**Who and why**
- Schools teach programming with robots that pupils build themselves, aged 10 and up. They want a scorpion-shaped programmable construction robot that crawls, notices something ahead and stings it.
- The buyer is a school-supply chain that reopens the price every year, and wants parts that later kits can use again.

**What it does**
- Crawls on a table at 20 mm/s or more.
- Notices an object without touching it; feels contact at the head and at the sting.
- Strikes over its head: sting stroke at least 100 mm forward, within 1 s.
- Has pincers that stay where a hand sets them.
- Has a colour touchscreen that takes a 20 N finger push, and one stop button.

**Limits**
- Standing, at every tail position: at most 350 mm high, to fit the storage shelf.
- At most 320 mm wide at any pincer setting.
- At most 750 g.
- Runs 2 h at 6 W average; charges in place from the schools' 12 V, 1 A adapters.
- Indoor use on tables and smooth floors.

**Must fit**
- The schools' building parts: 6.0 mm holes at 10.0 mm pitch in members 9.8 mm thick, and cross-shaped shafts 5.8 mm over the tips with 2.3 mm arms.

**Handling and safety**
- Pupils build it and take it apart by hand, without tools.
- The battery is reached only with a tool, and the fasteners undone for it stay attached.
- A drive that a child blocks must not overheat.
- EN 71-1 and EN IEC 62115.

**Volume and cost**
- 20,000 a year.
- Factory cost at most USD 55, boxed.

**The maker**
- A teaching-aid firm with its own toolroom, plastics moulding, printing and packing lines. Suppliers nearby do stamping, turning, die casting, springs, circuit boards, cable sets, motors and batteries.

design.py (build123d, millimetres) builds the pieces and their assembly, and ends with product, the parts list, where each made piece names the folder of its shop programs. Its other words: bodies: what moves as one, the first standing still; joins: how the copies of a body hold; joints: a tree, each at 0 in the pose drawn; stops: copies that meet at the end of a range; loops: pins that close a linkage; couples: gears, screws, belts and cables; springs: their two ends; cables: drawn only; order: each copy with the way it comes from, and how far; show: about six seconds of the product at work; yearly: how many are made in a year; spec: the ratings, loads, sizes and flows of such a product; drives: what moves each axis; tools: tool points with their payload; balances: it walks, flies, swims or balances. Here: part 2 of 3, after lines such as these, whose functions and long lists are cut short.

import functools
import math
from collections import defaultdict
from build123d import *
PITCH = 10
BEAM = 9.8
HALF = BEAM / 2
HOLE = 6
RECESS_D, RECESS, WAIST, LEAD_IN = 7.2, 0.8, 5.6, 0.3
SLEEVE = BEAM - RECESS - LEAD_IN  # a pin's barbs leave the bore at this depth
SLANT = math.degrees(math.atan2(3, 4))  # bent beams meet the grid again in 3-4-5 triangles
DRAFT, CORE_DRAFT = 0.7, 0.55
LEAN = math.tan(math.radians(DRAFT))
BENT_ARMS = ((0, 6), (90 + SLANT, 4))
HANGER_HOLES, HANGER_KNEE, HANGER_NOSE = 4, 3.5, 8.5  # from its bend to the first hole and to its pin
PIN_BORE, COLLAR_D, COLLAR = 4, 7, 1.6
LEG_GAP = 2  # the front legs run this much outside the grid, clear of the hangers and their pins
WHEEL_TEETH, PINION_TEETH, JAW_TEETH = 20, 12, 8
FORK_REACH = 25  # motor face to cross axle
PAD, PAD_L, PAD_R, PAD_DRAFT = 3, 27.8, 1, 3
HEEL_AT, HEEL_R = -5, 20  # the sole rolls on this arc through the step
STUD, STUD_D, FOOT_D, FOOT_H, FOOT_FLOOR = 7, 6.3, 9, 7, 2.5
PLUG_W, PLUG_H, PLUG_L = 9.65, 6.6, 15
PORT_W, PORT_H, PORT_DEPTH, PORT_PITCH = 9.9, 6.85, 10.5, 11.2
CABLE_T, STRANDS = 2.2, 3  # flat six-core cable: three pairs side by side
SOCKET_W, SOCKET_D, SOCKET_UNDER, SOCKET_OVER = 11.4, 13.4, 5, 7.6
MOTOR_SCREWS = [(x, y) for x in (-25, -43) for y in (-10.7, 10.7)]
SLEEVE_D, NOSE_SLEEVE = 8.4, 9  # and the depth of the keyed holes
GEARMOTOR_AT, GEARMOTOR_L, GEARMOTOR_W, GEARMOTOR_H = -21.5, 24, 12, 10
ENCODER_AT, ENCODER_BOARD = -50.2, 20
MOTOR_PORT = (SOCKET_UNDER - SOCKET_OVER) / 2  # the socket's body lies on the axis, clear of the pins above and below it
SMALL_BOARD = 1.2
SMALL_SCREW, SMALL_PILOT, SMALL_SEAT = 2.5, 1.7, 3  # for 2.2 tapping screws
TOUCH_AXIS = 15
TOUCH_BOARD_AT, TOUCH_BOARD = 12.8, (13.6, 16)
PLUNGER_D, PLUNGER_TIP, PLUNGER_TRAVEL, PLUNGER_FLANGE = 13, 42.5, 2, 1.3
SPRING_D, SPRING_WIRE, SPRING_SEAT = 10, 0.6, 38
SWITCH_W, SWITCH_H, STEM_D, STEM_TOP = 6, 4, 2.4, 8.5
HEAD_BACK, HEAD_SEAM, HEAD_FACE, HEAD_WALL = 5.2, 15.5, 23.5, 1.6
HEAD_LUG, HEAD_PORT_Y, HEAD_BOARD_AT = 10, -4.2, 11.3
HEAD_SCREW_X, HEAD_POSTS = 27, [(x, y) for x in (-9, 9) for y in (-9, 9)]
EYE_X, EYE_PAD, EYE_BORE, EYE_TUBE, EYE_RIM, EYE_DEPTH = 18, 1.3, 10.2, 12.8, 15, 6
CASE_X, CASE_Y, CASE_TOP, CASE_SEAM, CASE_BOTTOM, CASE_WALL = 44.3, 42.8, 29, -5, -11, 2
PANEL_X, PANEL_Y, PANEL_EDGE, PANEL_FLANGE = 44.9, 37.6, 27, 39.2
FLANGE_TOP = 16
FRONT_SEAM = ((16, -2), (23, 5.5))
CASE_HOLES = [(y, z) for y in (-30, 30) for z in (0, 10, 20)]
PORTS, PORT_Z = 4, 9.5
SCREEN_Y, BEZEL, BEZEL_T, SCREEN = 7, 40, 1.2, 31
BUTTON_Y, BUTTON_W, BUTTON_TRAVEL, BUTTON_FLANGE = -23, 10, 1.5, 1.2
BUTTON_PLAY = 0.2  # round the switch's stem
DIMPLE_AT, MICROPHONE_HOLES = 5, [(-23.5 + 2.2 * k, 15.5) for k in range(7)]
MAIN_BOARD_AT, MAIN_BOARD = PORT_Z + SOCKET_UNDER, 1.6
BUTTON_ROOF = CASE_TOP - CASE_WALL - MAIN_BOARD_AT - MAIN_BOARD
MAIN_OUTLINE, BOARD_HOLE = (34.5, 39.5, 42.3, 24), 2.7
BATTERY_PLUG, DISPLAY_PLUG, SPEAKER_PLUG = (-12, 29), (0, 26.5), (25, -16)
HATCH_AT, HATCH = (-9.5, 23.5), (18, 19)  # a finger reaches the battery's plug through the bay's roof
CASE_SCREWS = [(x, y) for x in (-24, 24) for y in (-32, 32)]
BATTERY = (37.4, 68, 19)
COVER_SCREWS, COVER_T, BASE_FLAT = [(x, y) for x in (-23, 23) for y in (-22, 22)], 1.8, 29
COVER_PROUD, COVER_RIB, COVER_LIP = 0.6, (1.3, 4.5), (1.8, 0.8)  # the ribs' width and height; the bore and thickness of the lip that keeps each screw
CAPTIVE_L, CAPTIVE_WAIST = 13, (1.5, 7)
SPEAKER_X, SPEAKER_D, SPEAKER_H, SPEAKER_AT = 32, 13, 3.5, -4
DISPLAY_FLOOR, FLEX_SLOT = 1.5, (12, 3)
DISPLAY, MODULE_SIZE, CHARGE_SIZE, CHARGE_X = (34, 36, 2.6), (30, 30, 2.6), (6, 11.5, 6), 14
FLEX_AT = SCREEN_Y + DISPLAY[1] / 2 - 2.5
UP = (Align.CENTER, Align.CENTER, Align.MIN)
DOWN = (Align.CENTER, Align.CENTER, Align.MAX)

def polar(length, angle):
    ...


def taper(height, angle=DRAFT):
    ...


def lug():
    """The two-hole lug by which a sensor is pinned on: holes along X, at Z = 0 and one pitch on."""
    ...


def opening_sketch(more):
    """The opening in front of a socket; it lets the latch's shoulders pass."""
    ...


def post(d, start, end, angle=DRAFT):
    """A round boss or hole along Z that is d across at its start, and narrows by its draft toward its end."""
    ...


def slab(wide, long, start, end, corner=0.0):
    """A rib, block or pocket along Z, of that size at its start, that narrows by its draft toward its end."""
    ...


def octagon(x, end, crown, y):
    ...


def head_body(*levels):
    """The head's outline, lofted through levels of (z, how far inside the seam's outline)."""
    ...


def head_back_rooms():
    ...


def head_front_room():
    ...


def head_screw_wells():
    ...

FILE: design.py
def make_ultrasonic_back():
    rear, screws = HEAD_BOARD_AT - SOCKET_D - 1.3, [(side * HEAD_SCREW_X, 0) for side in (-1, 1)]
    with BuildPart() as back:
        add(head_body((HEAD_SEAM, 0), (HEAD_BACK + 0.8, 0.3), (HEAD_BACK, 1)))
        with Locations((0, HEAD_PORT_Y + (SOCKET_UNDER - SOCKET_OVER) / 2)):
            add(slab(SOCKET_W + 3.1, SOCKET_UNDER + SOCKET_OVER + 3.1, HEAD_BACK, rear, 1))
        with Locations((0, HEAD_LUG, -PITCH)):
            add(lug())
        with BuildSketch(Plane.YZ):
            Polygon((1.2, rear + 0.3), (1.2, HEAD_BACK + 0.3), (HEAD_LUG + 2, HEAD_BACK + 0.3), (HEAD_LUG + 2, RECESS_D / 2 + 0.4), (HEAD_LUG - 4, RECESS_D / 2 + 0.4), (HEAD_LUG - 4, rear + 0.3), align=None)
        extrude(amount=1.5, both=True)
        with Locations((0, HEAD_LUG - 1, RECESS_D / 2 + 0.4)):
            Box(8, 6, HEAD_BACK + 0.3 - RECESS_D / 2 - 0.4, align=UP)
        add(head_back_rooms(), mode=Mode.SUBTRACT)
        with Locations(*screws):
            add(post(6.9, HEAD_BACK + 0.9, HEAD_SEAM))
            add(post(6.9, HEAD_BACK + 0.9, HEAD_BACK - 3))
            Hole(SMALL_SCREW / 2)
        add(head_screw_wells(), mode=Mode.SUBTRACT)
        with Locations(*HEAD_POSTS):
            add(post(2.4, HEAD_BACK + 1, HEAD_BOARD_AT))
        extrude(Pos(0, HEAD_PORT_Y, rear) * Rot(0, 0, 180) * opening_sketch(0.3), 1.3, mode=Mode.SUBTRACT)
    return back.part


def make_ultrasonic_front():
    eyes = [(side * EYE_X, 0) for side in (-1, 1)]
    with BuildPart() as front:
        add(head_body((HEAD_SEAM, 0), (HEAD_FACE - 3, 0.2), (HEAD_FACE, 2.3)))
        for side in (-1, 1):
            with BuildSketch(Plane.XY.offset(HEAD_FACE)):
                Polygon(*[(side * x, y) for x, y in ((28.2, -6.2), (28.2, 6.2), (13, 10.3), (8.2, 5), (8.2, -5), (13, -10.3))[::side]], align=None)
            extrude(amount=EYE_PAD, taper=35)
        add(head_front_room(), mode=Mode.SUBTRACT)
        with Locations(*[(side * HEAD_SCREW_X, 0) for side in (-1, 1)]):
            add(post(5, HEAD_FACE - 1.5, HEAD_SEAM))
            add(post(SMALL_PILOT + 0.1, HEAD_SEAM, HEAD_FACE - 2.6, CORE_DRAFT), mode=Mode.SUBTRACT)
        with Locations(*HEAD_POSTS):
            add(post(2.4, HEAD_FACE - 1, HEAD_BOARD_AT + SMALL_BOARD))
        with Locations(*[(x, y, HEAD_SEAM) for x, y in eyes]):
            Cylinder(EYE_TUBE / 2, PITCH, align=UP, mode=Mode.SUBTRACT)
    return front.part


def make_eye_rim():
    with BuildPart() as rim:
        with BuildSketch(Plane.XZ) as section:
            Polygon((EYE_BORE / 2, -EYE_DEPTH), (EYE_TUBE / 2 - 0.15, -EYE_DEPTH), (EYE_TUBE / 2 - 0.03, -2.9), (EYE_TUBE / 2 - 0.03, 0), (EYE_RIM / 2, 0), (EYE_RIM / 2, 1.3), (EYE_BORE / 2 + 0.3, 1.3), align=None)
            fillet(section.vertices().group_by(Axis.Y)[-1], 0.7)
        revolve()
    return rim.part


# ======== Controller
def faceted(facets, inside=0.0):
    """A body that is symmetric in X and Y, cut by facets: each a point and the way it faces."""
    with BuildPart() as body:
        Box(120, 120, 120)
        for (x, y, z), (a, b, c) in facets:
            for sx, sy in {(sx if a else 1, sy if b else 1) for sx in (-1, 1) for sy in (-1, 1)}:
                split(bisect_by=Plane((sx * x, sy * y, z), z_dir=(sx * a, sy * b, c)).offset(-inside), keep=Keep.BOTTOM)
    return body.part


CASE_FACETS = [((0, 0, CASE_TOP), (0, 0, 1)), ((CASE_X, 0, CASE_SEAM), (1, 0, LEAN)), ((0, CASE_Y, CASE_SEAM), (0, 1, LEAN)), ((CASE_X, 0, 23.4), (0.4, 0, 1)),
               ((0, CASE_Y, 25.5), (0, 0.8, 1)), ((CASE_X, 38.6, CASE_SEAM), (1, 0.7, 1.3 * LEAN)), ((20, CASE_Y, 25.5), (0.27, 1, 0.61))]


def above(body, z):
    return split(body, Plane.XY.offset(z), Keep.TOP, mode=Mode.PRIVATE)


@functools.cache
def case_top_rooms():
    """The hollow of the top, and the two openings that take the side panels."""
    opening = slab(2 * PANEL_X, 2 * PANEL_Y + 0.2, CASE_SEAM, CASE_TOP + 0.5)
    return [above(faceted(CASE_FACETS, CASE_WALL), CASE_SEAM)] + [Pos(side * (PANEL_EDGE + PANEL_X - taper(CASE_TOP - CASE_SEAM)), 0) * opening for side in (-1, 1)]


def case_top_recesses():
    """The bezel's recess, and under it the tray in which the display lies."""
    glass = CASE_TOP - BEZEL_T
    return [Pos(0, SCREEN_Y) * slab(BEZEL + 0.2, BEZEL + 0.2, CASE_TOP, glass, 3), Pos(0, SCREEN_Y) * slab(DISPLAY[0] + 0.5, DISPLAY[1] + 0.5, glass, glass - DISPLAY[2])]


def flex_slot():
    floor = CASE_TOP - BEZEL_T - DISPLAY[2]
    return Pos(0, FLEX_AT) * slab(*FLEX_SLOT, floor - DISPLAY_FLOOR, floor, 1)


def case_front_marks():
    """The dimple, the microphone's holes, and the seam line under them."""
    (x, z), (end, rise) = FRONT_SEAM
    with BuildPart() as seam:
        with BuildSketch(Plane.XZ.offset(CASE_Y - 0.4)):
            Polygon((0, z - 0.4), (x + 0.2, z - 0.4), (end + 0.55, rise), (end - 0.55, rise), (x - 0.2, z + 0.4), (0, z + 0.4), align=None)
            mirror(about=Plane.YZ)
        extrude(amount=1)
    return [seam.part, Pos(0, -CASE_Y - 9.5, DIMPLE_AT) * Sphere(10.6, mode=Mode.PRIVATE)] + [Pos(x, 1 - CASE_Y, z) * Cylinder(0.5, 6, rotation=(90, 0, 0), mode=Mode.PRIVATE) for x, z in MICROPHONE_HOLES]


def charging_hole():
    return Pos(CHARGE_X, CASE_Y - 1, MAIN_BOARD_AT + MAIN_BOARD + CHARGE_SIZE[2] / 2) * Cylinder(3.2, 6, rotation=(90, 0, 0), mode=Mode.PRIVATE)


def button_sketch(more=0.0):
    with BuildSketch() as key:
        Rectangle(BUTTON_W + more, BUTTON_W + more)
        chamfer(key.vertices(), 1.6)
    return key.sketch


def corner_ribs():
    """A rib in each corner of the top forms the groove for a panel's flange; a block ends the groove, and rests on the flange."""
    wall = faceted(CASE_FACETS, CASE_WALL / 2)
    with BuildPart() as ribs:
        with GridLocations(2 * (PANEL_FLANGE - 0.9), 2 * (CASE_Y - 2.7), 2, 2):
            add(slab(1.7, 3.3, CASE_TOP - 5, CASE_SEAM))
        with GridLocations(2 * (PANEL_FLANGE + 1.6), 2 * (CASE_Y - 2.7), 2, 2):
            add(slab(5, 4.4, CASE_TOP - 5, FLANGE_TOP + 0.05))
        add(wall, mode=Mode.INTERSECT)
    return ribs.part


def make_case_top():
    roof, board = CASE_TOP - CASE_WALL, MAIN_BOARD_AT + MAIN_BOARD
    marks, rooms, ribs = case_front_marks() + [charging_hole()], case_top_rooms(), corner_ribs()
    with BuildPart() as top:
        add(faceted(CASE_FACETS))
        fillet(top.edges().filter_by(lambda e: e.center().Z > CASE_SEAM - 30), 1.2)
        split(bisect_by=Plane.XY.offset(CASE_SEAM))
        add(rooms, mode=Mode.SUBTRACT)
        with Locations((0, SCREEN_Y)):
            add(slab(BEZEL + 3, BEZEL + 3, roof + 0.1, roof - 0.8, 3))
            add(slab(DISPLAY[0] + 3.5, DISPLAY[1] + 3.5, roof, CASE_TOP - BEZEL_T - DISPLAY[2] - DISPLAY_FLOOR, 1.5))
        add([flex_slot(), *case_top_recesses()], mode=Mode.SUBTRACT)
        extrude(Pos(0, BUTTON_Y, roof) * button_sketch(0.5), CASE_WALL, mode=Mode.SUBTRACT)
        with Locations(*CASE_SCREWS):
            add(post(5.2, roof + 0.1, board))
            add(post(SMALL_PILOT + 0.15, board, roof - 0.5, CORE_DRAFT), mode=Mode.SUBTRACT)
        add(ribs)
        add(marks, mode=Mode.SUBTRACT)
    return top.part


def panel_section(inside=0.0):
    """A side panel's outline across Y, from its edge on top over the shoulder and down."""
    top = CASE_TOP + 0.4 - inside
    return [(PANEL_EDGE + 0.1 - inside, top), (32 - 0.2 * inside, top - 0.2), (PANEL_X - inside, 24 - 0.68 * inside), (PANEL_X - inside, CASE_SEAM + 0.15 - inside), (PANEL_EDGE + 0.1 - inside, CASE_SEAM - 0.1 - inside)]


def panel_sleeves():
    return [Pos(PANEL_X, y, z) * Rot(0, 90, 0) for y, z in CASE_HOLES]


def panel_holes():
    return [at * room for at in panel_sleeves() for room in (post(RECESS_D, 0, -RECESS), post(HOLE + 2 * LEAD_IN, -RECESS, -RECESS - LEAD_IN, 45), post(HOLE + 0.16, -RECESS, -SLEEVE, CORE_DRAFT))]


def panel_room():
    """The hollow behind a side panel."""
    with BuildPart() as room:
        with BuildSketch(Plane.XZ):
            Polygon(*panel_section(CASE_WALL), align=None)
        extrude(amount=CASE_Y, both=True)
        with Locations(*[Pos(PANEL_X, side * CASE_Y, 0) * Rot(0, 90, 0) for side in (-1, 1)]):
            add(slab(100, 2 * (CASE_Y - PANEL_Y + 2), 0, PANEL_FLANGE - PANEL_X), mode=Mode.SUBTRACT)
    return room.part


def make_side_panel():
    ports = [Plane((PANEL_X, (k - (PORTS - 1) / 2) * PORT_PITCH, PORT_Z), x_dir=(0, -1, 0), z_dir=(1, 0, 0)).location for k in range(PORTS)]
    with BuildPart() as panel:
        with BuildSketch(Plane.XZ) as section:
            Polygon(*panel_section(), align=None)
            fillet(section.vertices().filter_by(lambda v: v.X > 30 and v.Y > 20), 2)
        extrude(amount=CASE_Y, both=True)
        for side in (-1, 1):
            split(bisect_by=Plane((PANEL_FLANGE - 3, side * PANEL_Y, CASE_SEAM), z_dir=(LEAN, side, LEAN)), keep=Keep.BOTTOM)
        add(panel_room(), mode=Mode.SUBTRACT)
        with Locations(*[(PANEL_FLANGE, side * (PANEL_Y + 0.4), CASE_SEAM + 0.2) for side in (-1, 1)]):
            Box(1.5, 3.2, FLANGE_TOP - CASE_SEAM - 0.2, align=(Align.MIN, Align.CENTER, Align.MIN))
        with Locations(*panel_sleeves()):
            add(post(SLEEVE_D, -1, -SLEEVE))
        add(panel_holes(), mode=Mode.SUBTRACT)
        for at in ports:
            add(at * Pos(0, 0.4) * slab(PORT_PITCH - 1.1, 14.2, 0, -0.5), mode=Mode.SUBTRACT)
            extrude(at * opening_sketch(0.1), -CASE_WALL, mode=Mode.SUBTRACT)
    return panel.part


def cover_sketch(more=0.0):
    with BuildSketch() as cover:
        RectangleRounded(BATTERY[0] + 3.2 + more, BATTERY[1] + 3.6 + more, 2)
        for x, y in COVER_SCREWS:
            with Locations((x - math.copysign(3, x), y)):
                SlotCenterToCenter(6, 7 + more)
    return cover.sketch


def base_body(*levels):
    """Lofted through levels of (z, half width, half length), with the top's cut corners."""
    with BuildPart() as body:
        for z, x, y in levels:
            with BuildSketch(Plane.XY.offset(z)):
                Polygon(*octagon(x, y - 3.9, x - 2.7, y), align=None)
        loft(ruled=True)
    return body.part


def base_room():
    return base_body((CASE_SEAM, CASE_X - 4.5, CASE_Y - CASE_WALL), (CASE_BOTTOM + COVER_T, BASE_FLAT, CASE_Y - 3.5))


def base_wells():
    """What opens downward: the battery bay, its cover's recess and the screws' wells."""
    ledge = CASE_BOTTOM + COVER_T
    wells = [slab(BATTERY[0] + 0.9, BATTERY[1] + 0.9, ledge, ledge + BATTERY[2] + 0.2, 1), extrude(Pos(0, 0, CASE_BOTTOM) * cover_sketch(0.3), COVER_T, mode=Mode.PRIVATE)]
    wells += [Pos(*at) * post(5.4, CASE_BOTTOM, MAIN_BOARD_AT - 1.8) for at in CASE_SCREWS]
    # a cover screw's thread, once it is undone, lies free in the wider part of its hole
    head = CASE_BOTTOM - COVER_PROUD
    return wells + [Pos(*at) * post(d, ledge, head + deep, CORE_DRAFT) for at in COVER_SCREWS for d, deep in ((SMALL_SCREW + 0.1, CAPTIVE_WAIST[1]), (SMALL_PILOT + 0.18, CAPTIVE_L + 0.7))]


def speaker_slots():
    return [Pos(side * SPEAKER_X, y) * slab(6, 1.5, SPEAKER_AT, CASE_BOTTOM) for side in (-1, 1) for y in (-3, 0, 3)]


def make_case_base():
    ledge = CASE_BOTTOM + COVER_T
    roof = ledge + BATTERY[2] + 1.7
    wells = base_wells()
    with BuildPart() as base:
        add(base_body((CASE_SEAM, CASE_X, CASE_Y), (CASE_SEAM - 1.2, CASE_X - 0.4, CASE_Y - 0.4), (CASE_BOTTOM, BASE_FLAT + 0.5, CASE_Y - 2)))
        add(base_room(), mode=Mode.SUBTRACT)
        add(slab(BATTERY[0] + 4.1, BATTERY[1] + 4.1, ledge - 0.1, roof, 2.4))
        extrude(Pos(0, 0, ledge - 0.1) * cover_sketch(3), 1.7)
        with Locations(*COVER_SCREWS):
            add(post(5.8, ledge, CASE_BOTTOM - COVER_PROUD + CAPTIVE_L + 2))
        with Locations(*CASE_SCREWS):
            add(post(8.4, ledge - 0.1, MAIN_BOARD_AT))
            Hole(SMALL_SCREW / 2)
        # a lip at each end enters the top
        with Locations(*[(0, side * (CASE_Y - CASE_WALL - 0.85)) for side in (-1, 1)]):
            add(slab(2 * BASE_FLAT - 6, 1.5, ledge - 0.1, CASE_SEAM + 2))
        add(speaker_rings())
        add(speaker_slots(), mode=Mode.SUBTRACT)
        with Locations((*HATCH_AT, roof)):
            Box(*HATCH, 4, mode=Mode.SUBTRACT)
        add(wells, mode=Mode.SUBTRACT)
    return base.part


def speaker_rings():
    """A seat for each speaker, standing on the base's sloping floor."""
    with BuildPart() as rings:
        with Locations(*[(side * SPEAKER_X, 0) for side in (-1, 1)]):
            add(post(SPEAKER_D + 2.8, CASE_BOTTOM, SPEAKER_AT + 2))
            add(post(SPEAKER_D - 1.6, SPEAKER_AT, CASE_BOTTOM), mode=Mode.SUBTRACT)
        with Locations(*[(side * SPEAKER_X, 0, SPEAKER_AT) for side in (-1, 1)]):
            Cylinder(SPEAKER_D / 2 + 0.1, 2, align=UP, mode=Mode.SUBTRACT)
        add(base_body((SPEAKER_AT + 3, CASE_X, CASE_Y), (CASE_SEAM - 0.6, CASE_X - 2.5, CASE_Y), (CASE_BOTTOM + 1, BASE_FLAT, CASE_Y)), mode=Mode.INTERSECT)
    return rings.part


def make_battery_cover():
    """Two ribs stiffen it, in the bay's corners beside the round cells. Each screw cuts its way through a lip, which then keeps it by its waist."""
    (wide, high), (bore, lip) = COVER_RIB, COVER_LIP
    with BuildPart() as cover:
        extrude(Pos(0, 0, -COVER_PROUD) * cover_sketch(), COVER_PROUD + COVER_T)
        with GridLocations(BATTERY[0] + 0.4 - wide, 0, 2, 1):
            add(slab(wide, BATTERY[1] - 2, COVER_T, COVER_T + high))
        with Locations(*[(x, y, COVER_T) for x, y in COVER_SCREWS]):
            Hole(SMALL_SCREW / 2, COVER_PROUD + COVER_T - lip)
            Hole(bore / 2)
    return cover.part


def make_bezel():
    with BuildPart() as bezel:
        with BuildSketch():
            RectangleRounded(BEZEL, BEZEL, 3)
            Rectangle(SCREEN, SCREEN, mode=Mode.SUBTRACT)
        extrude(amount=BEZEL_T)
    return bezel.part


def make_button():
    """It stands loose on the switch's stem, which rises to the socket's floor by its own spring; Z = 0 is the board's top."""
    with BuildPart() as button:
        extrude(Pos(0, 0, BUTTON_ROOF) * button_sketch(), CASE_WALL + 0.4, taper=1)
        fillet(button.edges().group_by(Axis.Z)[-1], 0.4)
        extrude(Pos(0, 0, BUTTON_ROOF) * button_sketch(2.4), -BUTTON_FLANGE)
        extrude(Pos(0, 0, BUTTON_ROOF - BUTTON_FLANGE) * button_sketch(-2.6), 2, mode=Mode.SUBTRACT)
        add(post(4.8, BUTTON_ROOF + 1, SWITCH_H + BUTTON_TRAVEL))
        with Locations((0, 0, STEM_TOP)):
            Cylinder((STEM_D + BUTTON_PLAY) / 2, STEM_TOP, align=DOWN, mode=Mode.SUBTRACT)
        chamfer(button.edges().group_by(Axis.Z)[0].sort_by(SortBy.RADIUS)[0], LEAD_IN)
    return button.part


# ======== The scorpion's layout. A frame has X to the robot's left, -Y forward and Z up; places in it are (forward, up)
LAYER = [k * PITCH for k in range(7)]  # the layers of beams, counted out from the middle
SEAM = [x + PITCH / 2 for x in LAYER]  # and where pins have their collars between them
CRANK_X, HIP_X, LEG_X = LAYER[4] + LEG_GAP, SEAM[4] + LEG_GAP, LAYER[5] + LEG_GAP
RAIL_UP, FRAME_AT, TOWER_FOOT, HEAD_KNEE = -20, (0, -40), (-80, -20), (40, -30)
WALK_AXLE, ROCKER_FOOT, SKID_KNEE, HANGER_AT = (70, -50), (40, -60), (-30, -60), (30, -60)
TAIL_AXLE, TOWER_KNEE, TOWER_TIES, TOWER_BRACE = (-20, 30), (0, 10), ((0, 0), (0, -30)), -20  # in the tower's frame
CRANK_R, ROCKER_L, THIGH, SHIN = 10, 30, 40, 30
SCISSOR, BOOM_LINK = 30, 20
LONG_ARM = (BENT_ARMS[0][1] - 1) * PITCH  # of a bent beam, in the skids and the boom
ARM_ROOT, ARM_KNEE = 15, 65

WALK_ANGLE, TAIL_ANGLE = 10, 128
JAW_OPEN = {-1: 36, 1: 54}
JAW_SHUT, JAW_WIDE = 26.5, 180  # the jaws meet with their tips, or folded right back with their backs
JAW_SKEW = 45 / 4  # the gears' teeth turn each pincer's middle inward by a quarter of their pitch
ANKLE = math.degrees(math.asin((HALF + COLLAR_D / 2) / PITCH))  # the foot's heel lies on its stop pin's collar


def frame(parent, at=(0, 0), angle=0.0, x=0.0):
    """A frame at that place, pitched nose up by the angle."""
    at = Vector(at)
    return parent * Pos(x, -at.X, at.Y) * Rot(-angle, 0, 0)


def bearing(start, end):
    step = Vector(end) - Vector(start)
    return math.degrees(math.atan2(step.Y, step.X))


def knee(start, first, end, second):
    """Where two links of these lengths from start and end meet, on the right of the line between them."""
    span = (Vector(end) - Vector(start)).length
    return Vector(start) + polar(first, bearing(start, end) - math.degrees(math.acos((first**2 + span**2 - second**2) / (2 * first * span))))


def heading(at, x=0.0, forward=0.0, up=0.0):
    return (at * Pos(x, -forward, up)).position - at.position


# Each front leg hangs on its crank at the hip and on its rocker at the top; the two cranks stand opposite, and the body rocks onto the middle feet in turn
SIDES = {-1: "right", 1: "left"}
hips = {side: Vector(WALK_AXLE) + polar(CRANK_R, WALK_ANGLE + 90 + 90 * side) for side in SIDES}
tops = {side: knee(hips[side], THIGH, ROCKER_FOOT, ROCKER_L) for side in SIDES}

# It rests on its skids and the lowest of its other feet, which sets the body's pitch and height. A foot is its centre and radius
SKID_END = Vector(SKID_KNEE) + polar(LONG_ARM, 180 + SLANT)
HEEL = Vector(HEEL_AT, HEEL_R - HALF - PAD)  # from the ankle
feet = [(hips[side] + (Vector(SHIN, 0) + HEEL.rotate(Axis.Z, ANKLE)).rotate(Axis.Z, bearing(tops[side], hips[side])), HEEL_R) for side in SIDES]
feet += [(Vector(HANGER_AT) - (0, HANGER_KNEE) + polar(HANGER_NOSE + PITCH + FOOT_H - FOOT_D / 2, -90 - SLANT), FOOT_D / 2)]
STANCE = max(math.degrees(math.asin((radius - HALF) / (centre - SKID_END).length)) - bearing(SKID_END, centre) for centre, radius in feet)
BODY = frame(Pos(0, 0, HALF - SKID_END.rotate(Axis.Z, STANCE).Y), angle=STANCE)
TOWER = frame(frame(BODY, TOWER_FOOT, SLANT), (PITCH, 5 * PITCH))
HEAD = frame(frame(BODY, HEAD_KNEE, SLANT), (7 * PITCH, 0))
WALK, TAIL = frame(BODY, WALK_AXLE), frame(TOWER, TAIL_AXLE, 90)

# How a piece lies in a frame: a beam's X runs forward, a pin's Z the way that it points
FLAT = Plane(x_dir=(0, -1, 0), z_dir=(-1, 0, 0), origin=(0, 0, 0)).location
FLIPPED, ON_EDGE = FLAT * Rot(180, 0, 0), Rot(0, 0, -90)
FORWARD = Rot(90, 0, 0)
LEFT, RIGHT = Vector(1, 0, 0), Vector(-1, 0, 0)

# ======== Building steps: each put places a copy, and notes its body, its joins and the way it comes from
places, bodies, joins, joints, loops, couples, stops, drives, springs = defaultdict(list), defaultdict(list), [], [], [], [], [], [], []
order, aside, finished, body_of = [], defaultdict(list), [], {}
steps = order


def put(piece, at, way=None, body="chassis", travel=25, **held):
    places[piece].append(at)
    copy = f"{piece}-{len(places[piece])}"
    bodies[body].append(copy)
    body_of[copy] = body
    # Joins lie within one body: a pivot pin turns in both its beams and its barbs hold both, but it is listed with one
    joins.extend([copy, other, how] for how, others in held.items() for other in others if body_of[other] == body)
    step = {"from": way, "travel": travel} if way is not None else {}
    if way is not None and steps and steps[-1]["put"][-1].startswith(piece + "-") and (steps[-1].get("from", Vector()) - way).length < 1e-6 and ("pin" in piece or "crew" in piece):
        steps[-1]["put"].append(copy)
    else:
        steps.append({"put": [copy], **step})
    return copy


def put_with(piece, at, body):
    """The moving part of a bought unit comes with its case."""
    copy = put(piece, at, body=body)
    steps.pop()
    steps[-1]["put"].append(copy)
    return copy


def begin(name=None):
    """The following steps build a group aside; without a name, they go on with the robot itself."""
    global steps
    steps = aside[name] if name else order


def put_group(name, way=None, travel=40, **held):
    finished.append({"group": name, "steps": aside[name]})
    steps.append({"put": ["@" + name], **({"from": way, "travel": travel} if way is not None else {})})
    joins.extend([one, other, how] for how, pairs in held.items() for one, other in pairs if body_of[one] == body_of[other])


def across(parent, at, x, side):
    """A pin's or axle's place at x, pointing to that side."""
    return frame(parent, at, x=x) * Rot(0, 90 * side, 0)


def pins(piece, parent, spots, x, side, into, way=None, body="chassis"):
    """Pins pushed sideways into the given pieces."""
    return [put(piece, across(parent, at, x, side), LEFT * (way or side), body, snap=into) for at in spots]


def hinge(name, on, moves, at, axis=RIGHT, **more):
    joints.append({"name": name, "type": "hinge", "on": on, "moves": moves, "at": at.position, "axis": axis, **more})


def loop(one, other, at):
    loops.append({"between": [one, other], "at": at.position, "axis": RIGHT})


def drive_unit(name, at, angle):
    """A motor module with fork and bevel gears. The frame stands on the cross axle, the motor behind it; angle: the wheel's."""
    case = frame(at, (-FORK_REACH, 0)) * ON_EDGE
    up, ahead, output = heading(case, up=1), heading(at, forward=1), name + " pinion"
    spin = 180 / PINION_TEETH - angle * WHEEL_TEETH / PINION_TEETH
    pinion = at * Plane((0, 0, 0), x_dir=(-1, 0, 0), z_dir=(0, 1, 0)).location * Rot(0, 0, spin)
    turned, board_at = pinion * Pos(0, 0, FORK_REACH) * Rot(0, 90, 0), case * Plane((ENCODER_AT, 0, 0), x_dir=(0, 1, 0), z_dir=(1, 0, 0)).location
    begin(name + " gearmotor")
    motor = put("Gearmotor", case * Pos(GEARMOTOR_AT, 0))
    shaft_copy = put_with("Gearmotor shaft", turned * Pos(GEARMOTOR_AT, 0), output)
    coupler = put("Coupler", turned, ahead, output, press=[shaft_copy])
    board = put("Encoder board", board_at, -ahead, solder=[motor])
    socket = put("Socket", socket_at := board_at * Pos(0, MOTOR_PORT, -SOCKET_D) * Rot(0, 180, 0), -ahead, solder=[board])
    begin(name + " drive")
    box = put("Motor box", case)
    put_group(name + " gearmotor", up)
    lid = put("Motor lid", case * Rot(180, 0, 0), up)
    for spot in MOTOR_SCREWS:
        put("Screw", case * Pos(*spot, SMALL_SEAT), up)
    axle = put("Motor axle", pinion * Pos(0, 0, PITCH), ahead, output, press=[coupler])
    put("Gear fork", at * Rot(0, 0, 180), ahead, snap=[box, lid])
    small = put("Bevel pinion", pinion, ahead, output, press=[axle])
    wheel = put("Bevel wheel", frame(at, angle=angle) * FLAT, ahead, name + " crank", 30)
    hinge(output, "chassis", output, at, -ahead)
    couples.append({"follows": output, "drive": name, "ratio": -WHEEL_TEETH / PINION_TEETH, "between": [small, wheel]})
    # N20 gearmotor, 100:1: 120 rpm, 0.065 N m rated and 0.25 N m at stall; bevel gears 12:20 at 90%
    drives.append({"joint": name, "by": [motor, shaft_copy], "rated": 0.097, "peak": 0.37, "speed": 432, "brake": False})
    return box, lid, wheel, (socket, socket_at)


def touch_sensor(name, at, body):
    """The frame stands on the rear hole of the sensor's lug."""
    case = frame(at, (0, TOUCH_AXIS)) * FORWARD
    ahead, top, plunger = heading(at, forward=1), case * Pos(0, 0, TOUCH_BOARD_AT + SMALL_BOARD), name + " plunger"
    begin(name + " switch")
    board = put("Touch board", case * Pos(0, 0, TOUCH_BOARD_AT), body=body)
    socket = put("Socket", socket_at := case * Pos(0, 0, TOUCH_BOARD_AT - SOCKET_D) * Rot(0, 180, 0), -ahead, body, solder=[board])
    put("Switch", top, ahead, body, solder=[board])
    stem = put_with("Switch stem", top, plunger)
    begin(name + " sensor")
    back = put("Touch back", case, body=body)
    put_group(name + " switch", ahead)
    spring = put("Plunger spring", top, ahead, body)
    # Plunger and button sit on their switches' stems; the housings keep them, and the switches' own springs keep the stems seated
    button = put("Plunger", case, ahead, plunger, press=[stem])
    front = put("Touch front", case, ahead, body, 30, snap=[back])
    joints.append({"name": plunger, "type": "slide", "on": body, "moves": plunger, "at": top.position, "axis": -ahead, "range": [0, PLUNGER_TRAVEL]})
    stops.extend([{"joint": plunger, "at": 0, "between": [button, front]}, {"joint": plunger, "at": PLUNGER_TRAVEL, "between": [button, back]}])
    springs.append({"copy": spring, "from": [body, top.position], "to": [plunger, (case * Pos(0, 0, SPRING_SEAT)).position]})
    return socket, socket_at


def ultrasonic_head():
    case, ahead = frame(HEAD, (0, -HEAD_LUG)) * FORWARD, heading(HEAD, forward=1)
    begin("ultrasonic board")
    board = put("Ultrasonic board", case * Pos(0, 0, HEAD_BOARD_AT))
    socket = put("Socket", socket_at := case * Pos(0, HEAD_PORT_Y, HEAD_BOARD_AT - SOCKET_D) * Rot(180, 0, 0), -ahead, solder=[board])
    for side in SIDES:
        put("Transducer", case * Pos(side * EYE_X, 0, HEAD_BOARD_AT + SMALL_BOARD), ahead, solder=[board])
    begin("ultrasonic head")
    put("Ultrasonic back", case)
    put_group("ultrasonic board", ahead)
    front = put("Ultrasonic front", case, ahead)
    for side in SIDES:
        put("Eye rim", case * Pos(side * EYE_X, 0, HEAD_FACE + EYE_PAD), ahead, glue=[front])
    for side in SIDES:
        put("Short screw", case * Pos(side * HEAD_SCREW_X, 0, HEAD_SEAM - 2) * Rot(180, 0, 0), -ahead)
    return socket, socket_at


def controller():
    up, top_side, over = heading(BODY, up=1), BODY * Pos(0, 0, MAIN_BOARD_AT + MAIN_BOARD), Rot(180, 0, 0)
    rows = {side: BODY * Plane((side * (PANEL_X - CASE_WALL - 0.1), 0, PORT_Z), x_dir=(0, -side, 0), z_dir=(side, 0, 0)).location for side in SIDES}
    begin("main board")
    board = put("Main board", BODY * Pos(0, 0, MAIN_BOARD_AT))
    sockets = {side: (put("Socket row", rows[side], -up, solder=[board]), rows[side]) for side in SIDES}
    put("Processor module", top_side * Pos(0, SCREEN_Y), up, solder=[board])
    put("Charging socket", top_side * Pos(CHARGE_X, MAIN_OUTLINE[1] + 0.5), up, solder=[board])
    switch = put("Switch", key := top_side * Pos(0, BUTTON_Y), up, solder=[board])
    stem = put_with("Switch stem", key, "button")
    begin("base")
    base = put("Case base", BODY)
    for side in SIDES:
        put("Speaker", BODY * Pos(side * SPEAKER_X, 0, SPEAKER_AT), up, glue=[base])
    begin("controller")
    top = put("Case top", BODY)
    # The display is taped into its tray from above. Its flex and the speakers' leads are plugged in while the board still lies outside the case
    put("Display", glass := BODY * Pos(0, SCREEN_Y, CASE_TOP - BEZEL_T), up, glue=[top])
    put("Bezel", glass, up, glue=[top])
    panels = {side: put("Side panel", BODY * Rot(0, 0, 90 - 90 * side), -up, travel=40) for side in SIDES}
    # With the top on its back, the button drops into its hole, and the board is laid over it
    button = put("Button", key, -up, "button", rests=[stem])
    put_group("main board", -up)
    put_group("base", -up)
    for spot in CASE_SCREWS:
        put("Screw", BODY * Pos(*spot, MAIN_BOARD_AT - 1.8) * over, -up, travel=40)
    # The pack is charged in place; to change it, the controller is pulled off its posts
    put("Battery", BODY * Pos(0, 0, CASE_BOTTOM + COVER_T), -up)
    put("Battery cover", BODY * Pos(0, 0, CASE_BOTTOM), -up)
    for spot in COVER_SCREWS:
        put("Captive screw", BODY * Pos(*spot, CASE_BOTTOM - COVER_PROUD) * over, -up)
    # What holds the button up is the switch's own return spring
    joints.append({"name": "button", "type": "slide", "on": "chassis", "moves": "button", "at": key.position, "axis": -up, "range": [0, BUTTON_TRAVEL], "holds_by": [stem, switch]})
    stops.extend([{"joint": "button", "at": 0, "between": [button, top]}, {"joint": "button", "at": BUTTON_TRAVEL, "between": [button, switch]}])
    return panels, sockets


# ---- The kit's modules
bodies["chassis"] = []
walk_box, walk_lid, walk_wheel, walk_socket = drive_unit("walk", WALK, WALK_ANGLE)
crank_axle = put("Crank axle", frame(WALK, angle=WALK_ANGLE, x=HIP_X) * FLAT, LEFT, "walk crank", 70, press=[walk_wheel])
TAIL_CRANK = TAIL_ANGLE + bearing((0, 0), (4 * PITCH, 2 * PITCH))  # the direction of the L beam's long arm
tail_box, _, tail_wheel, tail_socket = drive_unit("tail", TAIL, TAIL_CRANK - 90 - SLANT)
crank_frame = frame(TAIL, angle=TAIL_CRANK - 90 - SLANT)
tail_crank = put("Tail crank", frame(crank_frame, (4 * PITCH, 0), 180) * FLAT, heading(crank_frame, forward=1), "tail crank")
tail_bush = put("Half bush", frame(crank_frame, x=0.75 * PITCH) * FLAT, heading(TAIL, forward=1), "tail crank")
put("Tail axle", frame(crank_frame, x=SEAM[1]) * FLAT, LEFT, "tail crank", 35, press=[tail_wheel, tail_crank, tail_bush])

# The scissor's pivots in the body's frame: "rise" runs along the links that lean forward, "lean" along those that lean back
in_body = lambda at: Vector(-(p := (BODY.inverse() * at).position).Y, p.Z)
ROOT = in_body(frame(TOWER, Vector(TOWER_KNEE) + polar(3 * PITCH, SLANT)))
THROW = math.hypot(4 * PITCH, 2 * PITCH)
PUSH = in_body(TAIL) + polar(THROW, TAIL_ANGLE)
# The tail's home: at switch-on it draws back slowly until the scissor's links lie on one another, and the encoder counts from there
SHUT_SPAN = (polar(2 * SCISSOR, math.degrees(math.asin(BEAM / SCISSOR))) - (SCISSOR, 0)).length
TAIL_HOME, TAIL_OUT = bearing(in_body(TAIL), knee(ROOT, SHUT_SPAN, in_body(TAIL), THROW)) - TAIL_ANGLE, 18
hinge("tail", "chassis", "tail crank", TAIL, range=[TAIL_HOME, TAIL_OUT])
lean = (knee(ROOT, 2 * SCISSOR, PUSH, SCISSOR) - ROOT) / 2
rise = ROOT + lean * 2 - PUSH
MIDDLES = [ROOT + lean + rise + (rise - lean) * k for k in range(-1, 3)]
WRIST = knee(MIDDLES[3] - lean, LONG_ARM, MIDDLES[3] + rise, BOOM_LINK)
BOOM = frame(BODY, WRIST, bearing(MIDDLES[3] - lean, WRIST) - 90 + SLANT, -PITCH)
STING = frame(frame(BOOM, (6 * PITCH, 0), SLANT - 90), (2 * PITCH, 0))

sting_socket = touch_sensor("sting", STING, "boom")
nose_socket = touch_sensor("nose", frame(HEAD, (-PITCH, 2 * PITCH)), "chassis")
eyes_socket = ultrasonic_head()
panels, port_rows = controller()

# ---- Tail tower
begin("tower")
fork = put("Black bent beam", frame(TOWER, TOWER_KNEE, -90, -LAYER[1]) * FLAT)
root_pin, = pins("Black long pivot pin", BODY, [ROOT], -SEAM[0], 1, [fork])
leaning = [put("Beam 7", frame(BODY, ROOT, bearing((0, 0), lean)) * ON_EDGE, LEFT, "back link 0")]
forks = {-1: fork, 1: put("Black bent beam", frame(TOWER, TOWER_KNEE, -90, LAYER[1]) * FLAT, LEFT, snap=[root_pin])}
long_pins, uprights = {}, {}
for side in SIDES:
    short = pins("Friction pin", TOWER, [(0, up) for up in (10, -10, -20, -40) if side < 0 or up != TOWER_BRACE], side * SEAM[1], side, [forks[side]])
    long_pins[side] = pins("Long friction pin", TOWER, TOWER_TIES, SEAM[1], 1, [forks[side]]) if side > 0 else []
    for up, on in ((10, short[:2]), (-20, short[2:])):
        filler = put("Black beam 3", frame(TOWER, (0, up), -90, side * LAYER[2]) * ON_EDGE, LEFT * side, snap=on)
# On the left, one pin points back into the motor's upright, so that the fork cannot swing on its four ties
brace = put("Friction pin", frame(TOWER, (-PITCH / 2, TOWER_BRACE), x=LAYER[2]) * FORWARD, heading(TOWER, forward=-1), snap=[filler])
long_pins[-1] = pins("Long friction pin", TOWER, TOWER_TIES, -SEAM[2], 1, [fork], -1)
begin("tail drive")
for side in SIDES:
    red = pins("Red pin", TOWER, [(-10, -10), (-10, -50)], side * SEAM[1], side, [tail_box])
    uprights[side] = put("Black bent beam", frame(TOWER, (-10, -50), 90, side * LAYER[2]) * FLIPPED, LEFT * side, snap=red)
begin("tower")
put_group("tail drive", heading(TOWER, forward=-1), 60, snap=[(brace, uprights[1])])
for side in SIDES:
    for (_, up), long_pin in zip(TOWER_TIES, long_pins[side]):
        stub = side < 0 and up == 0
        short = [] if stub else pins("Friction pin", TOWER, [(-10, up)], side * SEAM[2], side, [uprights[side]])
        put("Beam 2", frame(TOWER, (0, up), 180, side * LAYER[3]) * ON_EDGE, LEFT * side, snap=[long_pin, *short])
        if stub:
            pins("Stub pin", TOWER, [(-10, up)], side * SEAM[3], -side, [uprights[side]], side)

# ---- Head
begin("head")
cheek = put("Black L beam", frame(HEAD, angle=180, x=-LAYER[1]) * FLIPPED)
front_pins = pins("Long friction pin", HEAD, [(0, 20), (0, 10), (0, 0), (-10, 0)], -SEAM[0], 1, [cheek])
put_group("ultrasonic head", LEFT, 60)
put("Beam 2", frame(HEAD, (0, 10), 180) * ON_EDGE, LEFT)
put_group("nose sensor", LEFT)
rear_pins = pins("Long friction pin", HEAD, [(-10, 20), (-10, 10)], -SEAM[0], 1, [], -1)
for side in SIDES:
    put("Beam 2", frame(HEAD, (-10, 20), -90, side * LAYER[1]) * ON_EDGE, LEFT * side, snap=rear_pins)
cheeks = {-1: cheek, 1: put("Black L beam", frame(HEAD, angle=180, x=LAYER[1]) * FLIPPED, LEFT, travel=40, snap=front_pins)}

# ---- The two beams that carry the head on the walking motor's nose; each also carries a leg's rocker
necks, neck_joins, rockers = {}, {}, {}

for side, hand in SIDES.items():
    out = LEFT * side
    begin(hand + " rocker")
    axles = [put("Long stop axle", across(BODY, ROCKER_FOOT, side * HIP_X, -side))]
    rockers[side] = put("Beam 4", frame(BODY, ROCKER_FOOT, bearing(ROCKER_FOOT, tops[side]), side * CRANK_X) * ON_EDGE, -out, hand + " rocker", 45)
    put("Rocker bush", across(BODY, ROCKER_FOOT, side * (3.25 * PITCH + LEG_GAP / 2), side), -out, travel=35, press=axles)
    begin(hand + " neck")
    necks[side] = put("Bent beam", frame(BODY, HEAD_KNEE, SLANT, side * SEAM[2]) * FLIPPED)
    spots = [(BODY, ROCKER_FOOT), (BODY, Vector(ROCKER_FOOT) + (0, 2 * PITCH)), (HEAD, (-40, 0)), (HEAD, (-20, 0))]
    axles += [put("Stop axle", across(parent, at, side * LAYER[3], -side), out, travel=30) for parent, at in spots[1:]]
    put_group(hand + " rocker", out)
    for axle, (parent, at) in zip(axles, spots):
        put("Half bush", across(parent, at, side * 1.75 * PITCH, side), -out, press=[axle])
    neck_joins[side] = [(axles[0], walk_box), (axles[1], walk_lid), (axles[2], cheeks[side])]

# ---- Arms and pincers, which lie flat in the head's frame
ARMS, above_head = frame(HEAD, (-5 * PITCH, PITCH)), heading(HEAD, up=1)
begin("arms")
collar_bone = put("Beam 4", ARMS * Pos(-ARM_ROOT, 0, -PITCH))
arms = {}
for side, hand in SIDES.items():
    root = put("Friction pin", ARMS * Pos(side * ARM_ROOT, 0, -PITCH / 2), above_head, snap=[collar_bone])
    turn = Rot(0, 0, 180) if side > 0 else Rot(180, 0, 0)
    arms[side] = put("Bent beam", ARMS * Pos(side * ARM_KNEE, 0) * turn, above_head, snap=[root])
    forearm = ARMS * Pos(side * ARM_KNEE, 0) * Rot(0, 0, side * SLANT)
    held = [put("Friction pin", frame(forearm, (k * PITCH, -PITCH / 2)), -above_head, snap=[arms[side]]) for k in (1, 3)]
    wrist = frame(forearm, (5 * PITCH, -PITCH))
    palm = put("L beam", wrist * Rot(0, 0, 90) * Rot(90 - 90 * side, 0, 0), -above_head, snap=held)
    jaws, gears = {}, {}
    for jaw, out in (("outer", 1), ("inner", -1)):
        name = f"{hand} {jaw} jaw"
        pivot = wrist * Pos(side * PITCH * (out - 1) / 2, 0) * Rot(0, 0, side * (out * JAW_OPEN[side] - JAW_SKEW))
        pin = put("Jaw pin", pivot, above_head, name)
        gears[jaw] = put("Jaw gear", pivot * Pos(0, 0, PITCH), above_head, name, press=[pin])
        jaws[jaw] = put("Black L beam", frame(pivot, (4 * PITCH, -PITCH)) * Rot(0, 0, 90) * Rot(90 - 90 * side * out, 0, 0), -above_head, name, press=[pin])
        hinge(name, "chassis", name, pivot, above_head * side * out, holds_by=[pin, palm], **({"range": [JAW_SHUT - JAW_OPEN[side], JAW_WIDE - JAW_OPEN[side]]} if out > 0 else {}))
    couples.append({"follows": f"{hand} inner jaw", "drive": f"{hand} outer jaw", "ratio": 1, "between": [gears["inner"], gears["outer"]]})
    stops.extend({"joint": f"{hand} outer jaw", "at": end - JAW_OPEN[side], "between": list(jaws.values())} for end in (JAW_SHUT, JAW_WIDE))

# ---- Boom
begin("boom")
put("Bent beam", frame(BOOM, angle=-90 - SLANT) * FLAT, body="boom")
boom_pins = pins("Long friction pin", BOOM, [(10, 0), (30, 0)], SEAM[0], -1, [], 1, "boom")
boom_side = lambda side, on: put("Bent beam", frame(BOOM, (6 * PITCH, 0), 180, side * LAYER[1]) * FLAT, LEFT * side, "boom", snap=on)
first_side = boom_side(1, boom_pins)
sting_pins = [pin for piece, at in (("Long friction pin", 0), ("Black long friction pin", PITCH)) for pin in pins(piece, STING, [(at, 0)], SEAM[0], -1, [first_side], body="boom")]
put_group("sting sensor", RIGHT)
boom_side(-1, boom_pins + sting_pins)

# ---- Chassis
begin()
put_group("walk drive")
hinge("walk", "chassis", "walk crank", WALK)
frames, hangers = {}, {}
slope = frame(BODY, Vector(HANGER_AT) - (0, HANGER_KNEE), -SLANT)
for side in SIDES:
    out = LEFT * side
    red = pins("Red pin", BODY, [(-10, -60), (30, -60)], side * SEAM[1], side, [walk_box]) + pins("Red pin", BODY, [(30, -40)], side * SEAM[1], side, [walk_lid])
    frames[side] = put("Frame", frame(BODY, FRAME_AT, x=side * LAYER[2]) * FLAT, out, travel=40, snap=red)
    held = pins("Friction pin", BODY, [SKID_KNEE, Vector(SKID_KNEE) + (0, 3 * PITCH), *[Vector(HANGER_AT) + (0, k * PITCH) for k in (1, 3)]], side * SEAM[2], side, [frames[side]])
    put("Bent beam", frame(BODY, SKID_KNEE, 180 + SLANT, side * LAYER[3]) * FLIPPED, out, snap=held[:2])
    hangers[side] = put("Leg hanger", frame(slope, angle=-90, x=side * LAYER[3]) * FLIPPED, out, snap=held[2:])
below = heading(slope, up=-1)
cross_leg = put("Beam 11", frame(slope, (0, -HANGER_NOSE - PITCH / 2), x=-LAYER[5]) * FORWARD, below, snap=hangers.values())
for side in SIDES:
    put("Foot button", frame(slope, (0, -HANGER_NOSE - PITCH), x=side * LAYER[5]), below, snap=[cross_leg])

rails, side_beams, post_pins = {}, {}, {}
begin("tower")
tower_pins = {side: pins("Friction pin", BODY, [(-70, RAIL_UP), (-50, RAIL_UP)], side * SEAM[2], side, [uprights[side]]) for side in SIDES}
begin()
for side in (1, -1):
    out = LEFT * side
    held = pins("Friction pin", BODY, [(30, RAIL_UP)], side * SEAM[2], side, [frames[side]])
    through = pins("Long friction pin", BODY, [(-20, RAIL_UP)], side * SEAM[2], side, [frames[side]])
    rails[side] = put("White beam 11", frame(BODY, (-70, RAIL_UP), x=side * LAYER[3]) * ON_EDGE, out, snap=held + tower_pins[-1] * (side < 0))
    if side > 0:
        put_group("tower", RIGHT, 80, snap=[(pin, rails[side]) for pin in tower_pins[side]])
    held = pins("Friction pin", BODY, [(10, RAIL_UP)], side * SEAM[3], side, [rails[side]])
    post_pins[side] = pins("Long friction pin", BODY, [(-30, RAIL_UP)], side * SEAM[3], side, [rails[side]])
    side_beams[side] = put("Beam 7", frame(BODY, (-30, RAIL_UP), x=side * LAYER[4]) * ON_EDGE, out, snap=held + through)
    post_pins[side] += pins("Friction pin", BODY, [(30, RAIL_UP)], side * SEAM[4], side, [side_beams[side]])

put_group("left neck", LEFT, 50, press=neck_joins[1][:2])
put_group("head", RIGHT, 80, press=neck_joins[1][2:])
put_group("right neck", RIGHT, 50, press=neck_joins[-1])
held = {side: put("Friction pin", ARMS * Pos(side * SEAM[2], 0, -PITCH / 2), above_head, snap=[necks[side]]) for side in SIDES}
put_group("arms", above_head, 70, snap=[(held[side], arms[side]) for side in SIDES])

# ---- Front legs: crank, leg and rocker make a four-bar
for side, hand in SIDES.items():
    out, leg_body, foot_body = LEFT * side, hand + " leg", hand + " foot"
    crank = put("Crank", frame(BODY, hips[side], bearing(hips[side], WALK_AXLE), side * CRANK_X) * FLAT, out, "walk crank", press=[crank_axle])
    pins("Pivot pin", BODY, [hips[side]], side * HIP_X, side, [crank], body="walk crank")
    pins("Pivot pin", BODY, [tops[side]], side * HIP_X, side, [rockers[side]], body=hand + " rocker")
    ankle = frame(frame(BODY, hips[side], bearing(hips[side], tops[side]), side * LEG_X), (-SHIN, 0))
    leg = put("Beam 8", ankle * ON_EDGE, out, leg_body)
    ankle_pin, = pins("Friction pin", ankle, [(0, 0)], side * PITCH / 2, side, [leg], body=leg_body)
    stop_pin, = pins("Heel pin", ankle, [(PITCH, 0)], side * PITCH / 2, side, [leg], body=leg_body)
    sole = frame(ankle, angle=ANKLE - 180, x=side * PITCH)
    foot = put("Black beam 3", frame(sole, (-PITCH, 0)) * ON_EDGE, out, foot_body)
    put("Foot pad", frame(sole, (0, -HALF)) * ON_EDGE, heading(sole, up=-1), foot_body, press=[foot])
    hinge(hand + " hip", "walk crank", leg_body, frame(BODY, hips[side], x=side * LEG_X))
    hinge(hand + " rocker", "chassis", hand + " rocker", frame(BODY, ROCKER_FOOT, x=side * CRANK_X))
    loop(hand + " rocker", leg_body, frame(BODY, tops[side], x=side * HIP_X))
    hinge(hand + " ankle", leg_body, foot_body, sole, range=[0, 180 - 2 * ANKLE], holds_by=[ankle_pin, foot], lifted=True)
    stops.extend({"joint": hand + " ankle", "at": angle, "between": [foot, stop_pin]} for angle in (0, 180 - 2 * ANKLE))

# ---- Scissor: the link on the tower's fork lies in the middle layer, the forward links right of it, the other back links outside
pivot = lambda at, x, into, side: pins("Pivot pin", BODY, [at], x, side, [into], body=body_of[into])
spot = lambda at, x: frame(BODY, at, x=x)
forward_link = lambda k, way: put("Beam 7", frame(BODY, MIDDLES[max(k, 1)] - rise if k else PUSH, bearing((0, 0), rise), -LAYER[1]) * ON_EDGE, way, f"forward link {k}")
for at, into in ((PUSH, tail_crank), (ROOT + lean, leaning[0]), (ROOT + lean * 2, leaning[0])):
    pivot(at, -SEAM[0], into, -1)
rising = [forward_link(0, RIGHT), forward_link(1, RIGHT)]
hinge("scissor root", "chassis", "back link 0", spot(ROOT, 0))
hinge("scissor rear", "back link 0", "forward link 0", spot(ROOT + lean * 2, -SEAM[0]))
hinge("scissor bottom 0", "back link 0", "forward link 1", spot(ROOT + lean, -SEAM[0]))
loop("tail crank", "forward link 0", spot(PUSH, -SEAM[0]))
for k in (1, 2, 3):
    middle, back = MIDDLES[k], f"back link {k}"
    pivot(middle + lean, -SEAM[1], rising[k - 1], -1)
    pivot(middle, -SEAM[1], rising[k], -1)
    leaning.append(put("Beam 7", frame(BODY, middle - lean, bearing((0, 0), lean), -LAYER[2]) * ON_EDGE, RIGHT, back))
    pivot(middle - lean, -SEAM[1], leaning[k], 1)
    hinge(f"scissor middle {k}", f"forward link {k}", back, spot(middle, -SEAM[1]))
    loop(f"forward link {k - 1}", back, spot(middle + lean, -SEAM[1]))
    if k < 3:
        rising.append(forward_link(k + 1, LEFT))
        hinge(f"scissor bottom {k}", back, f"forward link {k + 1}", spot(middle - lean, -SEAM[1]))
stops.append({"joint": "tail", "at": TAIL_HOME, "between": rising[:2]})
put_group("boom", LEFT, 50)
ELBOW = MIDDLES[3] + rise
LINK = frame(BODY, ELBOW, bearing(ELBOW, WRIST), -PITCH)
held = pins("Long pivot pin", LINK, [(0, 0), (BOOM_LINK, 0)], -SEAM[0], 1, [], -1, "boom link")
for side in SIDES:
    put("Beam 3", frame(LINK, x=side * LAYER[1]) * ON_EDGE, LEFT * side, "boom link", snap=held)
hinge("boom", "back link 3", "boom", spot(MIDDLES[3] - lean, -SEAM[1]))
hinge("boom link", "forward link 3", "boom link", LINK)
loop("boom link", "boom", BOOM)

# ---- The controller hangs between four posts. The left ones are a hole longer and hold it by two pins each, so that the posts cannot fold
POSTS = {-1: ("Beam 3", (0,)), 1: ("Beam 4", (0, PITCH))}
begin("controller")
hung = {side: [pins("Friction pin", BODY, [(at, up) for up in ups], side * SEAM[4], side, [panels[side]]) for at in (-30, 30)] for side, (_, ups) in POSTS.items()}
begin()
for side, (beam, ups) in POSTS.items():
    posts = [put(beam, frame(BODY, (at, ups[-1]), -90, side * LAYER[5]) * FLAT, LEFT * side, snap=[low] + high * (side > 0)) for at, low, high in zip((-30, 30), post_pins[side], hung[side])]
    if side < 0:
        put_group("controller", LEFT, 120, snap=[(high, on) for (high,), on in zip(hung[side], posts)])


# ---- Plugs and cables
def plug_in(socket, at):
    put("Plug", at, heading(at, up=1), body_of[socket], 15, snap=[socket])
    return at * Pos(0, 0, PLUG_L - PORT_DEPTH - 1)


def port(side, number):
    """The controller's sockets, counted from the front."""
    socket, at = port_rows[side]
    return plug_in(socket, at * Pos(side * ((PORTS - 1) / 2 - number) * PORT_PITCH, 0))


def via(parent, at, way, wide, body="chassis"):
    """A point on a cable's way: its place, direction and broad side, each as (x, forward, up)."""
    (x, forward, up), run = at, heading(parent, *way).normalized()
    broad = heading(parent, *wide)
    return body, frame(parent, (forward, up), x=x).position, run, (broad - run * broad.dot(run)).normalized()


def flat_cable(finish, start, points, end, body="chassis"):
    """From a module's plug to the controller's."""
    first, last = Plane(start), Plane(end)
    way, lay, strands = [(body, first.origin, first.z_dir, first.x_dir), *points, ("chassis", last.origin, -last.z_dir, last.x_dir)], None, []
    for on, at, run, broad in way:
        lay = broad if lay is None or broad.dot(lay) >= 0 else -broad
        strands.append([[on, at + lay * (k - (STRANDS - 1) / 2) * CABLE_T, run] for k in range(STRANDS)])
    return [{"d": CABLE_T, "finish": finish, "through": list(strand)} for strand in zip(*strands)]


def lead(d, finish, *points):
    """A lead inside the controller, through places and directions in the controller's own coordinates."""
    return {"d": d, "finish": finish, "through": [["chassis", (BODY * Pos(*at)).position, heading(BODY, x, -y, z).normalized()] for at, (x, y, z) in points]}


ACROSS, ALONG, RISING, FALLING = (1, 0, 0), (0, 1, 0), (0, 0, 1), (0, 0, -1)
BOARD_TOP, PACK_TOP = MAIN_BOARD_AT + MAIN_BOARD, CASE_BOTTOM + COVER_T + BATTERY[2]
# Rails: VBAT 7.4 V, 3 A from the protected pack through a resettable fuse; 5 V, 2 A from a current-limited step-down converter; 3.3 V, 0.5 A from a linear regulator.
# The charger on the main board takes 9 to 22 V from a plug-in adapter, and gives the pack 1 A up to 8.4 V while its thermistor reads 0 to 50 C. The pack has two leads a pole, 2 A each.
# Each flat cable has motor A, motor B, ground, 5 V and two signals, 1.5 A a core. It is one ribbon, drawn as three round strands
# All eight sockets are alike: each has half a DRV8847, limited to 1.15 A, and two inputs of the microcontroller, which measures VBAT and sets the pulses for 6 V.
# Walking motor and its encoder: right socket 1. Tail motor and its encoder: left socket 4. Each stalls at 1.1 A; a resettable fuse on its own board then opens within seconds.
# Nose switch: left socket 2. Ultrasonic head: left socket 1. Sting switch: left socket 3.
# The button pulls the bridges' sleep pins low through a diode, and stops the program. Speakers: class D amplifier on 5 V. Display: processor module.
cables = [
    *flat_cable("black rubber", plug_in(*walk_socket), [
        via(BODY, (0, -32.5, -40), (0, 0, 1), ACROSS), via(BODY, (0, -23, -30.5), (0, 1, 0), ACROSS), via(BODY, (-13, -6, -30.5), (-1, 0.5, 0), (0.5, 1, 0)),
        via(BODY, (-42, 0, -32), (-1, 0.15, 0), ALONG), via(BODY, (-68, 7, -18), (-0.8, 0.3, 1), ALONG), via(BODY, (-75, 14, 2), (0.3, 0.2, 1), ALONG)], port(-1, 0)),
    *flat_cable("black rubber", plug_in(*tail_socket), [
        via(BODY, (8, -66, -45), (0.7, 1, 0), (1, -0.7, 0)), via(BODY, (32, -49, -36), (1, 0.4, 0.3), (-0.4, 1, 0)), via(BODY, (64, -32, -18), (0.5, 0.7, 1), ALONG), via(BODY, (66, -19, 3), (-0.6, 0.3, 1), ALONG)], port(1, 3)),
    *flat_cable("black rubber", plug_in(*eyes_socket), [
        via(HEAD, (12, -28, -13), (1, -0.6, 0.1), (0.6, 1, 0)), via(HEAD, (36, -37, -7), (1, -0.6, 0.5), (0.6, 1, 0)), via(BODY, (52, 53, -19), (0.6, -1, 0), (1, 0.6, 0)),
        via(BODY, (62, 31, -13), (0.2, -1, 0.5), (1, 0.2, 0)), via(BODY, (60, 19, 0), (-0.5, -0.5, 1), (-1, 1, 0))], port(1, 0)),
    *flat_cable("black rubber", plug_in(*nose_socket), [
        via(HEAD, (2, -24, 25), (0.35, 0, -1), ACROSS), via(HEAD, (20, -22, 14), (1, 0.15, 0), (0, 1, 0)), via(BODY, (45, 66, 18), (0.3, -0.2, 1), (1, 0.3, 0)),
        via(BODY, (55, 51, 30), (0.5, -1, 0.1), (1, 0.5, 0)), via(BODY, (65, 26, 23), (0.2, -1, -0.3), ACROSS), via(BODY, (62, 9.5, 16), (-0.6, -0.6, -0.6), (1, -1, 0))], port(1, 1)),
    *flat_cable("#8f8c8c plastic", plug_in(*sting_socket), [
        via(BOOM, (0, 60, 12), (0, -1, 0.3), ACROSS, "boom"), via(BOOM, (0, 30, 15.5), (0, -1, 0), ACROSS, "boom"), via(BOOM, (0, 4, 10), (0, -1, -0.3), ACROSS, "boom"),
        via(LINK, (0, 10, 0), (0, -0.3, -1), ACROSS, "boom link"), via(LINK, (9, 5, -15), (0.9, -0.1, -1), (1, 0, 0.9), "boom link"),
        # the hanging loop is the slack that the tail takes up when it draws back
        via(BODY, (19, -9, 102), (0.7, -0.25, -1), (1, 0.2, 0.7)), via(BODY, (42, -15, 78), (1, -0.2, -1.1), (1, 0.4, 0.8)), via(BODY, (68, -21, 42), (0.35, -0.15, -1), (0.5, 1, 0)), via(BODY, (77, -29, -3), (0, -0.05, -1), ACROSS),
        via(BODY, (74, -17, -20), (-0.3, 1, 0), ACROSS), via(BODY, (65, -6, -4), (-0.4, 0.1, 1), (0.5, 1, 0))], port(1, 2), "boom"),
    # the pack's leads lie in the bay's corner, and are long enough to lift it out before it is unplugged
    *[lead(0.8, finish, ((0.6 * k - 15.8, -31, PACK_TOP - 2.9 + 0.6 * k), (-0.3, 1, 0.3)), ((0.6 * k - 17, -22, PACK_TOP - 1.7 + 0.6 * k), ALONG), ((0.6 * k - 17, 14, PACK_TOP - 1.7 + 0.6 * k), ALONG),
           ((BATTERY_PLUG[0] + 1.2 * k, BATTERY_PLUG[1] - 1, MAIN_BOARD_AT - 0.9), ALONG))
      for k, finish in zip(range(-2, 3), ("black plastic", "black plastic", "white plastic", "red plastic", "red plastic"))],
    # the speakers' leads, 110 long, lie in a loop beside the bay, and reach with the base laid beside the top
    *[lead(0.7, finish, ((side * (SPEAKER_X - 3), -2, SPEAKER_AT + SPEAKER_H + 0.3 + k), (0, -1, 0.3)), ((side * 32, -16, 2 + k), (0, -1, 0.1)), ((side * 29, -20, 3.5 + k), (-side, 0, 0.3)), ((side * 26.5, -16, 4.5 + k), ALONG),
           ((side * 28, 16, 6 + k), ALONG), ((side * 25.5, 19.5, 7 + k), (-side, 0, 0.2)), ((side * 23, 16, 7.5 + k), (0, -1, 0)), ((side * (SPEAKER_PLUG[0] + k), -11, 7.5), (0, -1, 0)),
           ((side * (SPEAKER_PLUG[0] + k), SPEAKER_PLUG[1], MAIN_BOARD_AT - 3.5), RISING))
      for side in SIDES for k, finish in ((-0.5, "red plastic"), (0.5, "black plastic"))],
    # the display's flex, 80 long, folds back on itself over the processor
    lead(0.3, "#c07818 plastic", ((0, FLEX_AT, CASE_TOP - BEZEL_T - DISPLAY[2]), FALLING), ((0, FLEX_AT - 3, BOARD_TOP + 6.5), (0, -1, 0)), ((0, -7, BOARD_TOP + 6.5), (0, -1, 0)), ((0, -8.5, BOARD_TOP + 5), FALLING),
         ((0, -7, BOARD_TOP + 3.5), ALONG), ((0, DISPLAY_PLUG[1] + 5, BOARD_TOP + 3.8), ALONG), ((0, DISPLAY_PLUG[1] + 6.4, BOARD_TOP + 2.4), FALLING), ((0, DISPLAY_PLUG[1] + 3, BOARD_TOP + 1), (0, -1, 0))),
]


def moulded(folder, colour, material="ABS", **more):
    return {"folder": folder, "material": material, "finish": colour + " plastic", **more}


def bought(name, finish, grams, **more):
    return {"bought": name, "finish": finish, "grams": grams, **more}


GREY, BLACK, WHITE, BLUE, RED, YELLOW = "#b9b9bf", "#1e1e1e", "#f4f4f4", "#0a62c9", "#d8141e", "#f7cf1e"
POM = "acetal (POM)"
GEARMOTOR = "geared DC motor N20, 6 V 1.1 A, 100:1, 120 rpm, with encoder magnet"
SWITCH = "push switch 6 x 6, momentary, 2.3 mm travel, closing at 1 mm, with its own return spring, operating force 0.4 N, 12 V 50 mA"
PIECES = {
    "Beam 2": moulded("beam_2", GREY),
    "Beam 3": moulded("beam_3", GREY),
    "Black beam 3": moulded("beam_3", BLACK),
    "Beam 4": moulded("beam_4", GREY),
    "Beam 7": moulded("beam_7", GREY),
    "Beam 8": moulded("beam_8", GREY),
    "Beam 11": moulded("beam_11", GREY),
    "White beam 11": moulded("beam_11", WHITE),
    "Bent beam": moulded("bent_beam", GREY),
    "Black bent beam": moulded("bent_beam", BLACK),
    "L beam": moulded("l_beam", GREY),
    "Tail crank": moulded("keyed_l_beam", GREY),
    "Black L beam": moulded("keyed_l_beam", BLACK),
    "Leg hanger": moulded("leg_hanger", GREY, POM),
    "Crank": moulded("crank", GREY),
    "Frame": moulded("frame", GREY),
    "Friction pin": moulded("friction_pin", BLACK, POM, flexible=True),
    "Red pin": moulded("friction_pin", RED, POM, flexible=True),
    "Heel pin": moulded("pivot_pin", BLACK, POM),  # a pivot pin whose legs flex like any other's, but the heel bears on its stiff collar
    "Long friction pin": moulded("long_friction_pin", BLUE, POM, flexible=True),
    "Black long friction pin": moulded("long_friction_pin", BLACK, POM, flexible=True),
    "Pivot pin": moulded("pivot_pin", BLACK, POM, flexible=True),
    "Long pivot pin": moulded("long_pivot_pin", BLUE, POM, flexible=True),
    "Black long pivot pin": moulded("long_pivot_pin", BLACK, POM, flexible=True),
    "Stub pin": moulded("stub_pin", BLACK, POM, flexible=True),
    "Jaw pin": moulded("jaw_pin", BLUE, POM, flexible=True),  # only its two leaves bend
    "Motor axle": moulded("motor_axle", GREY, POM),
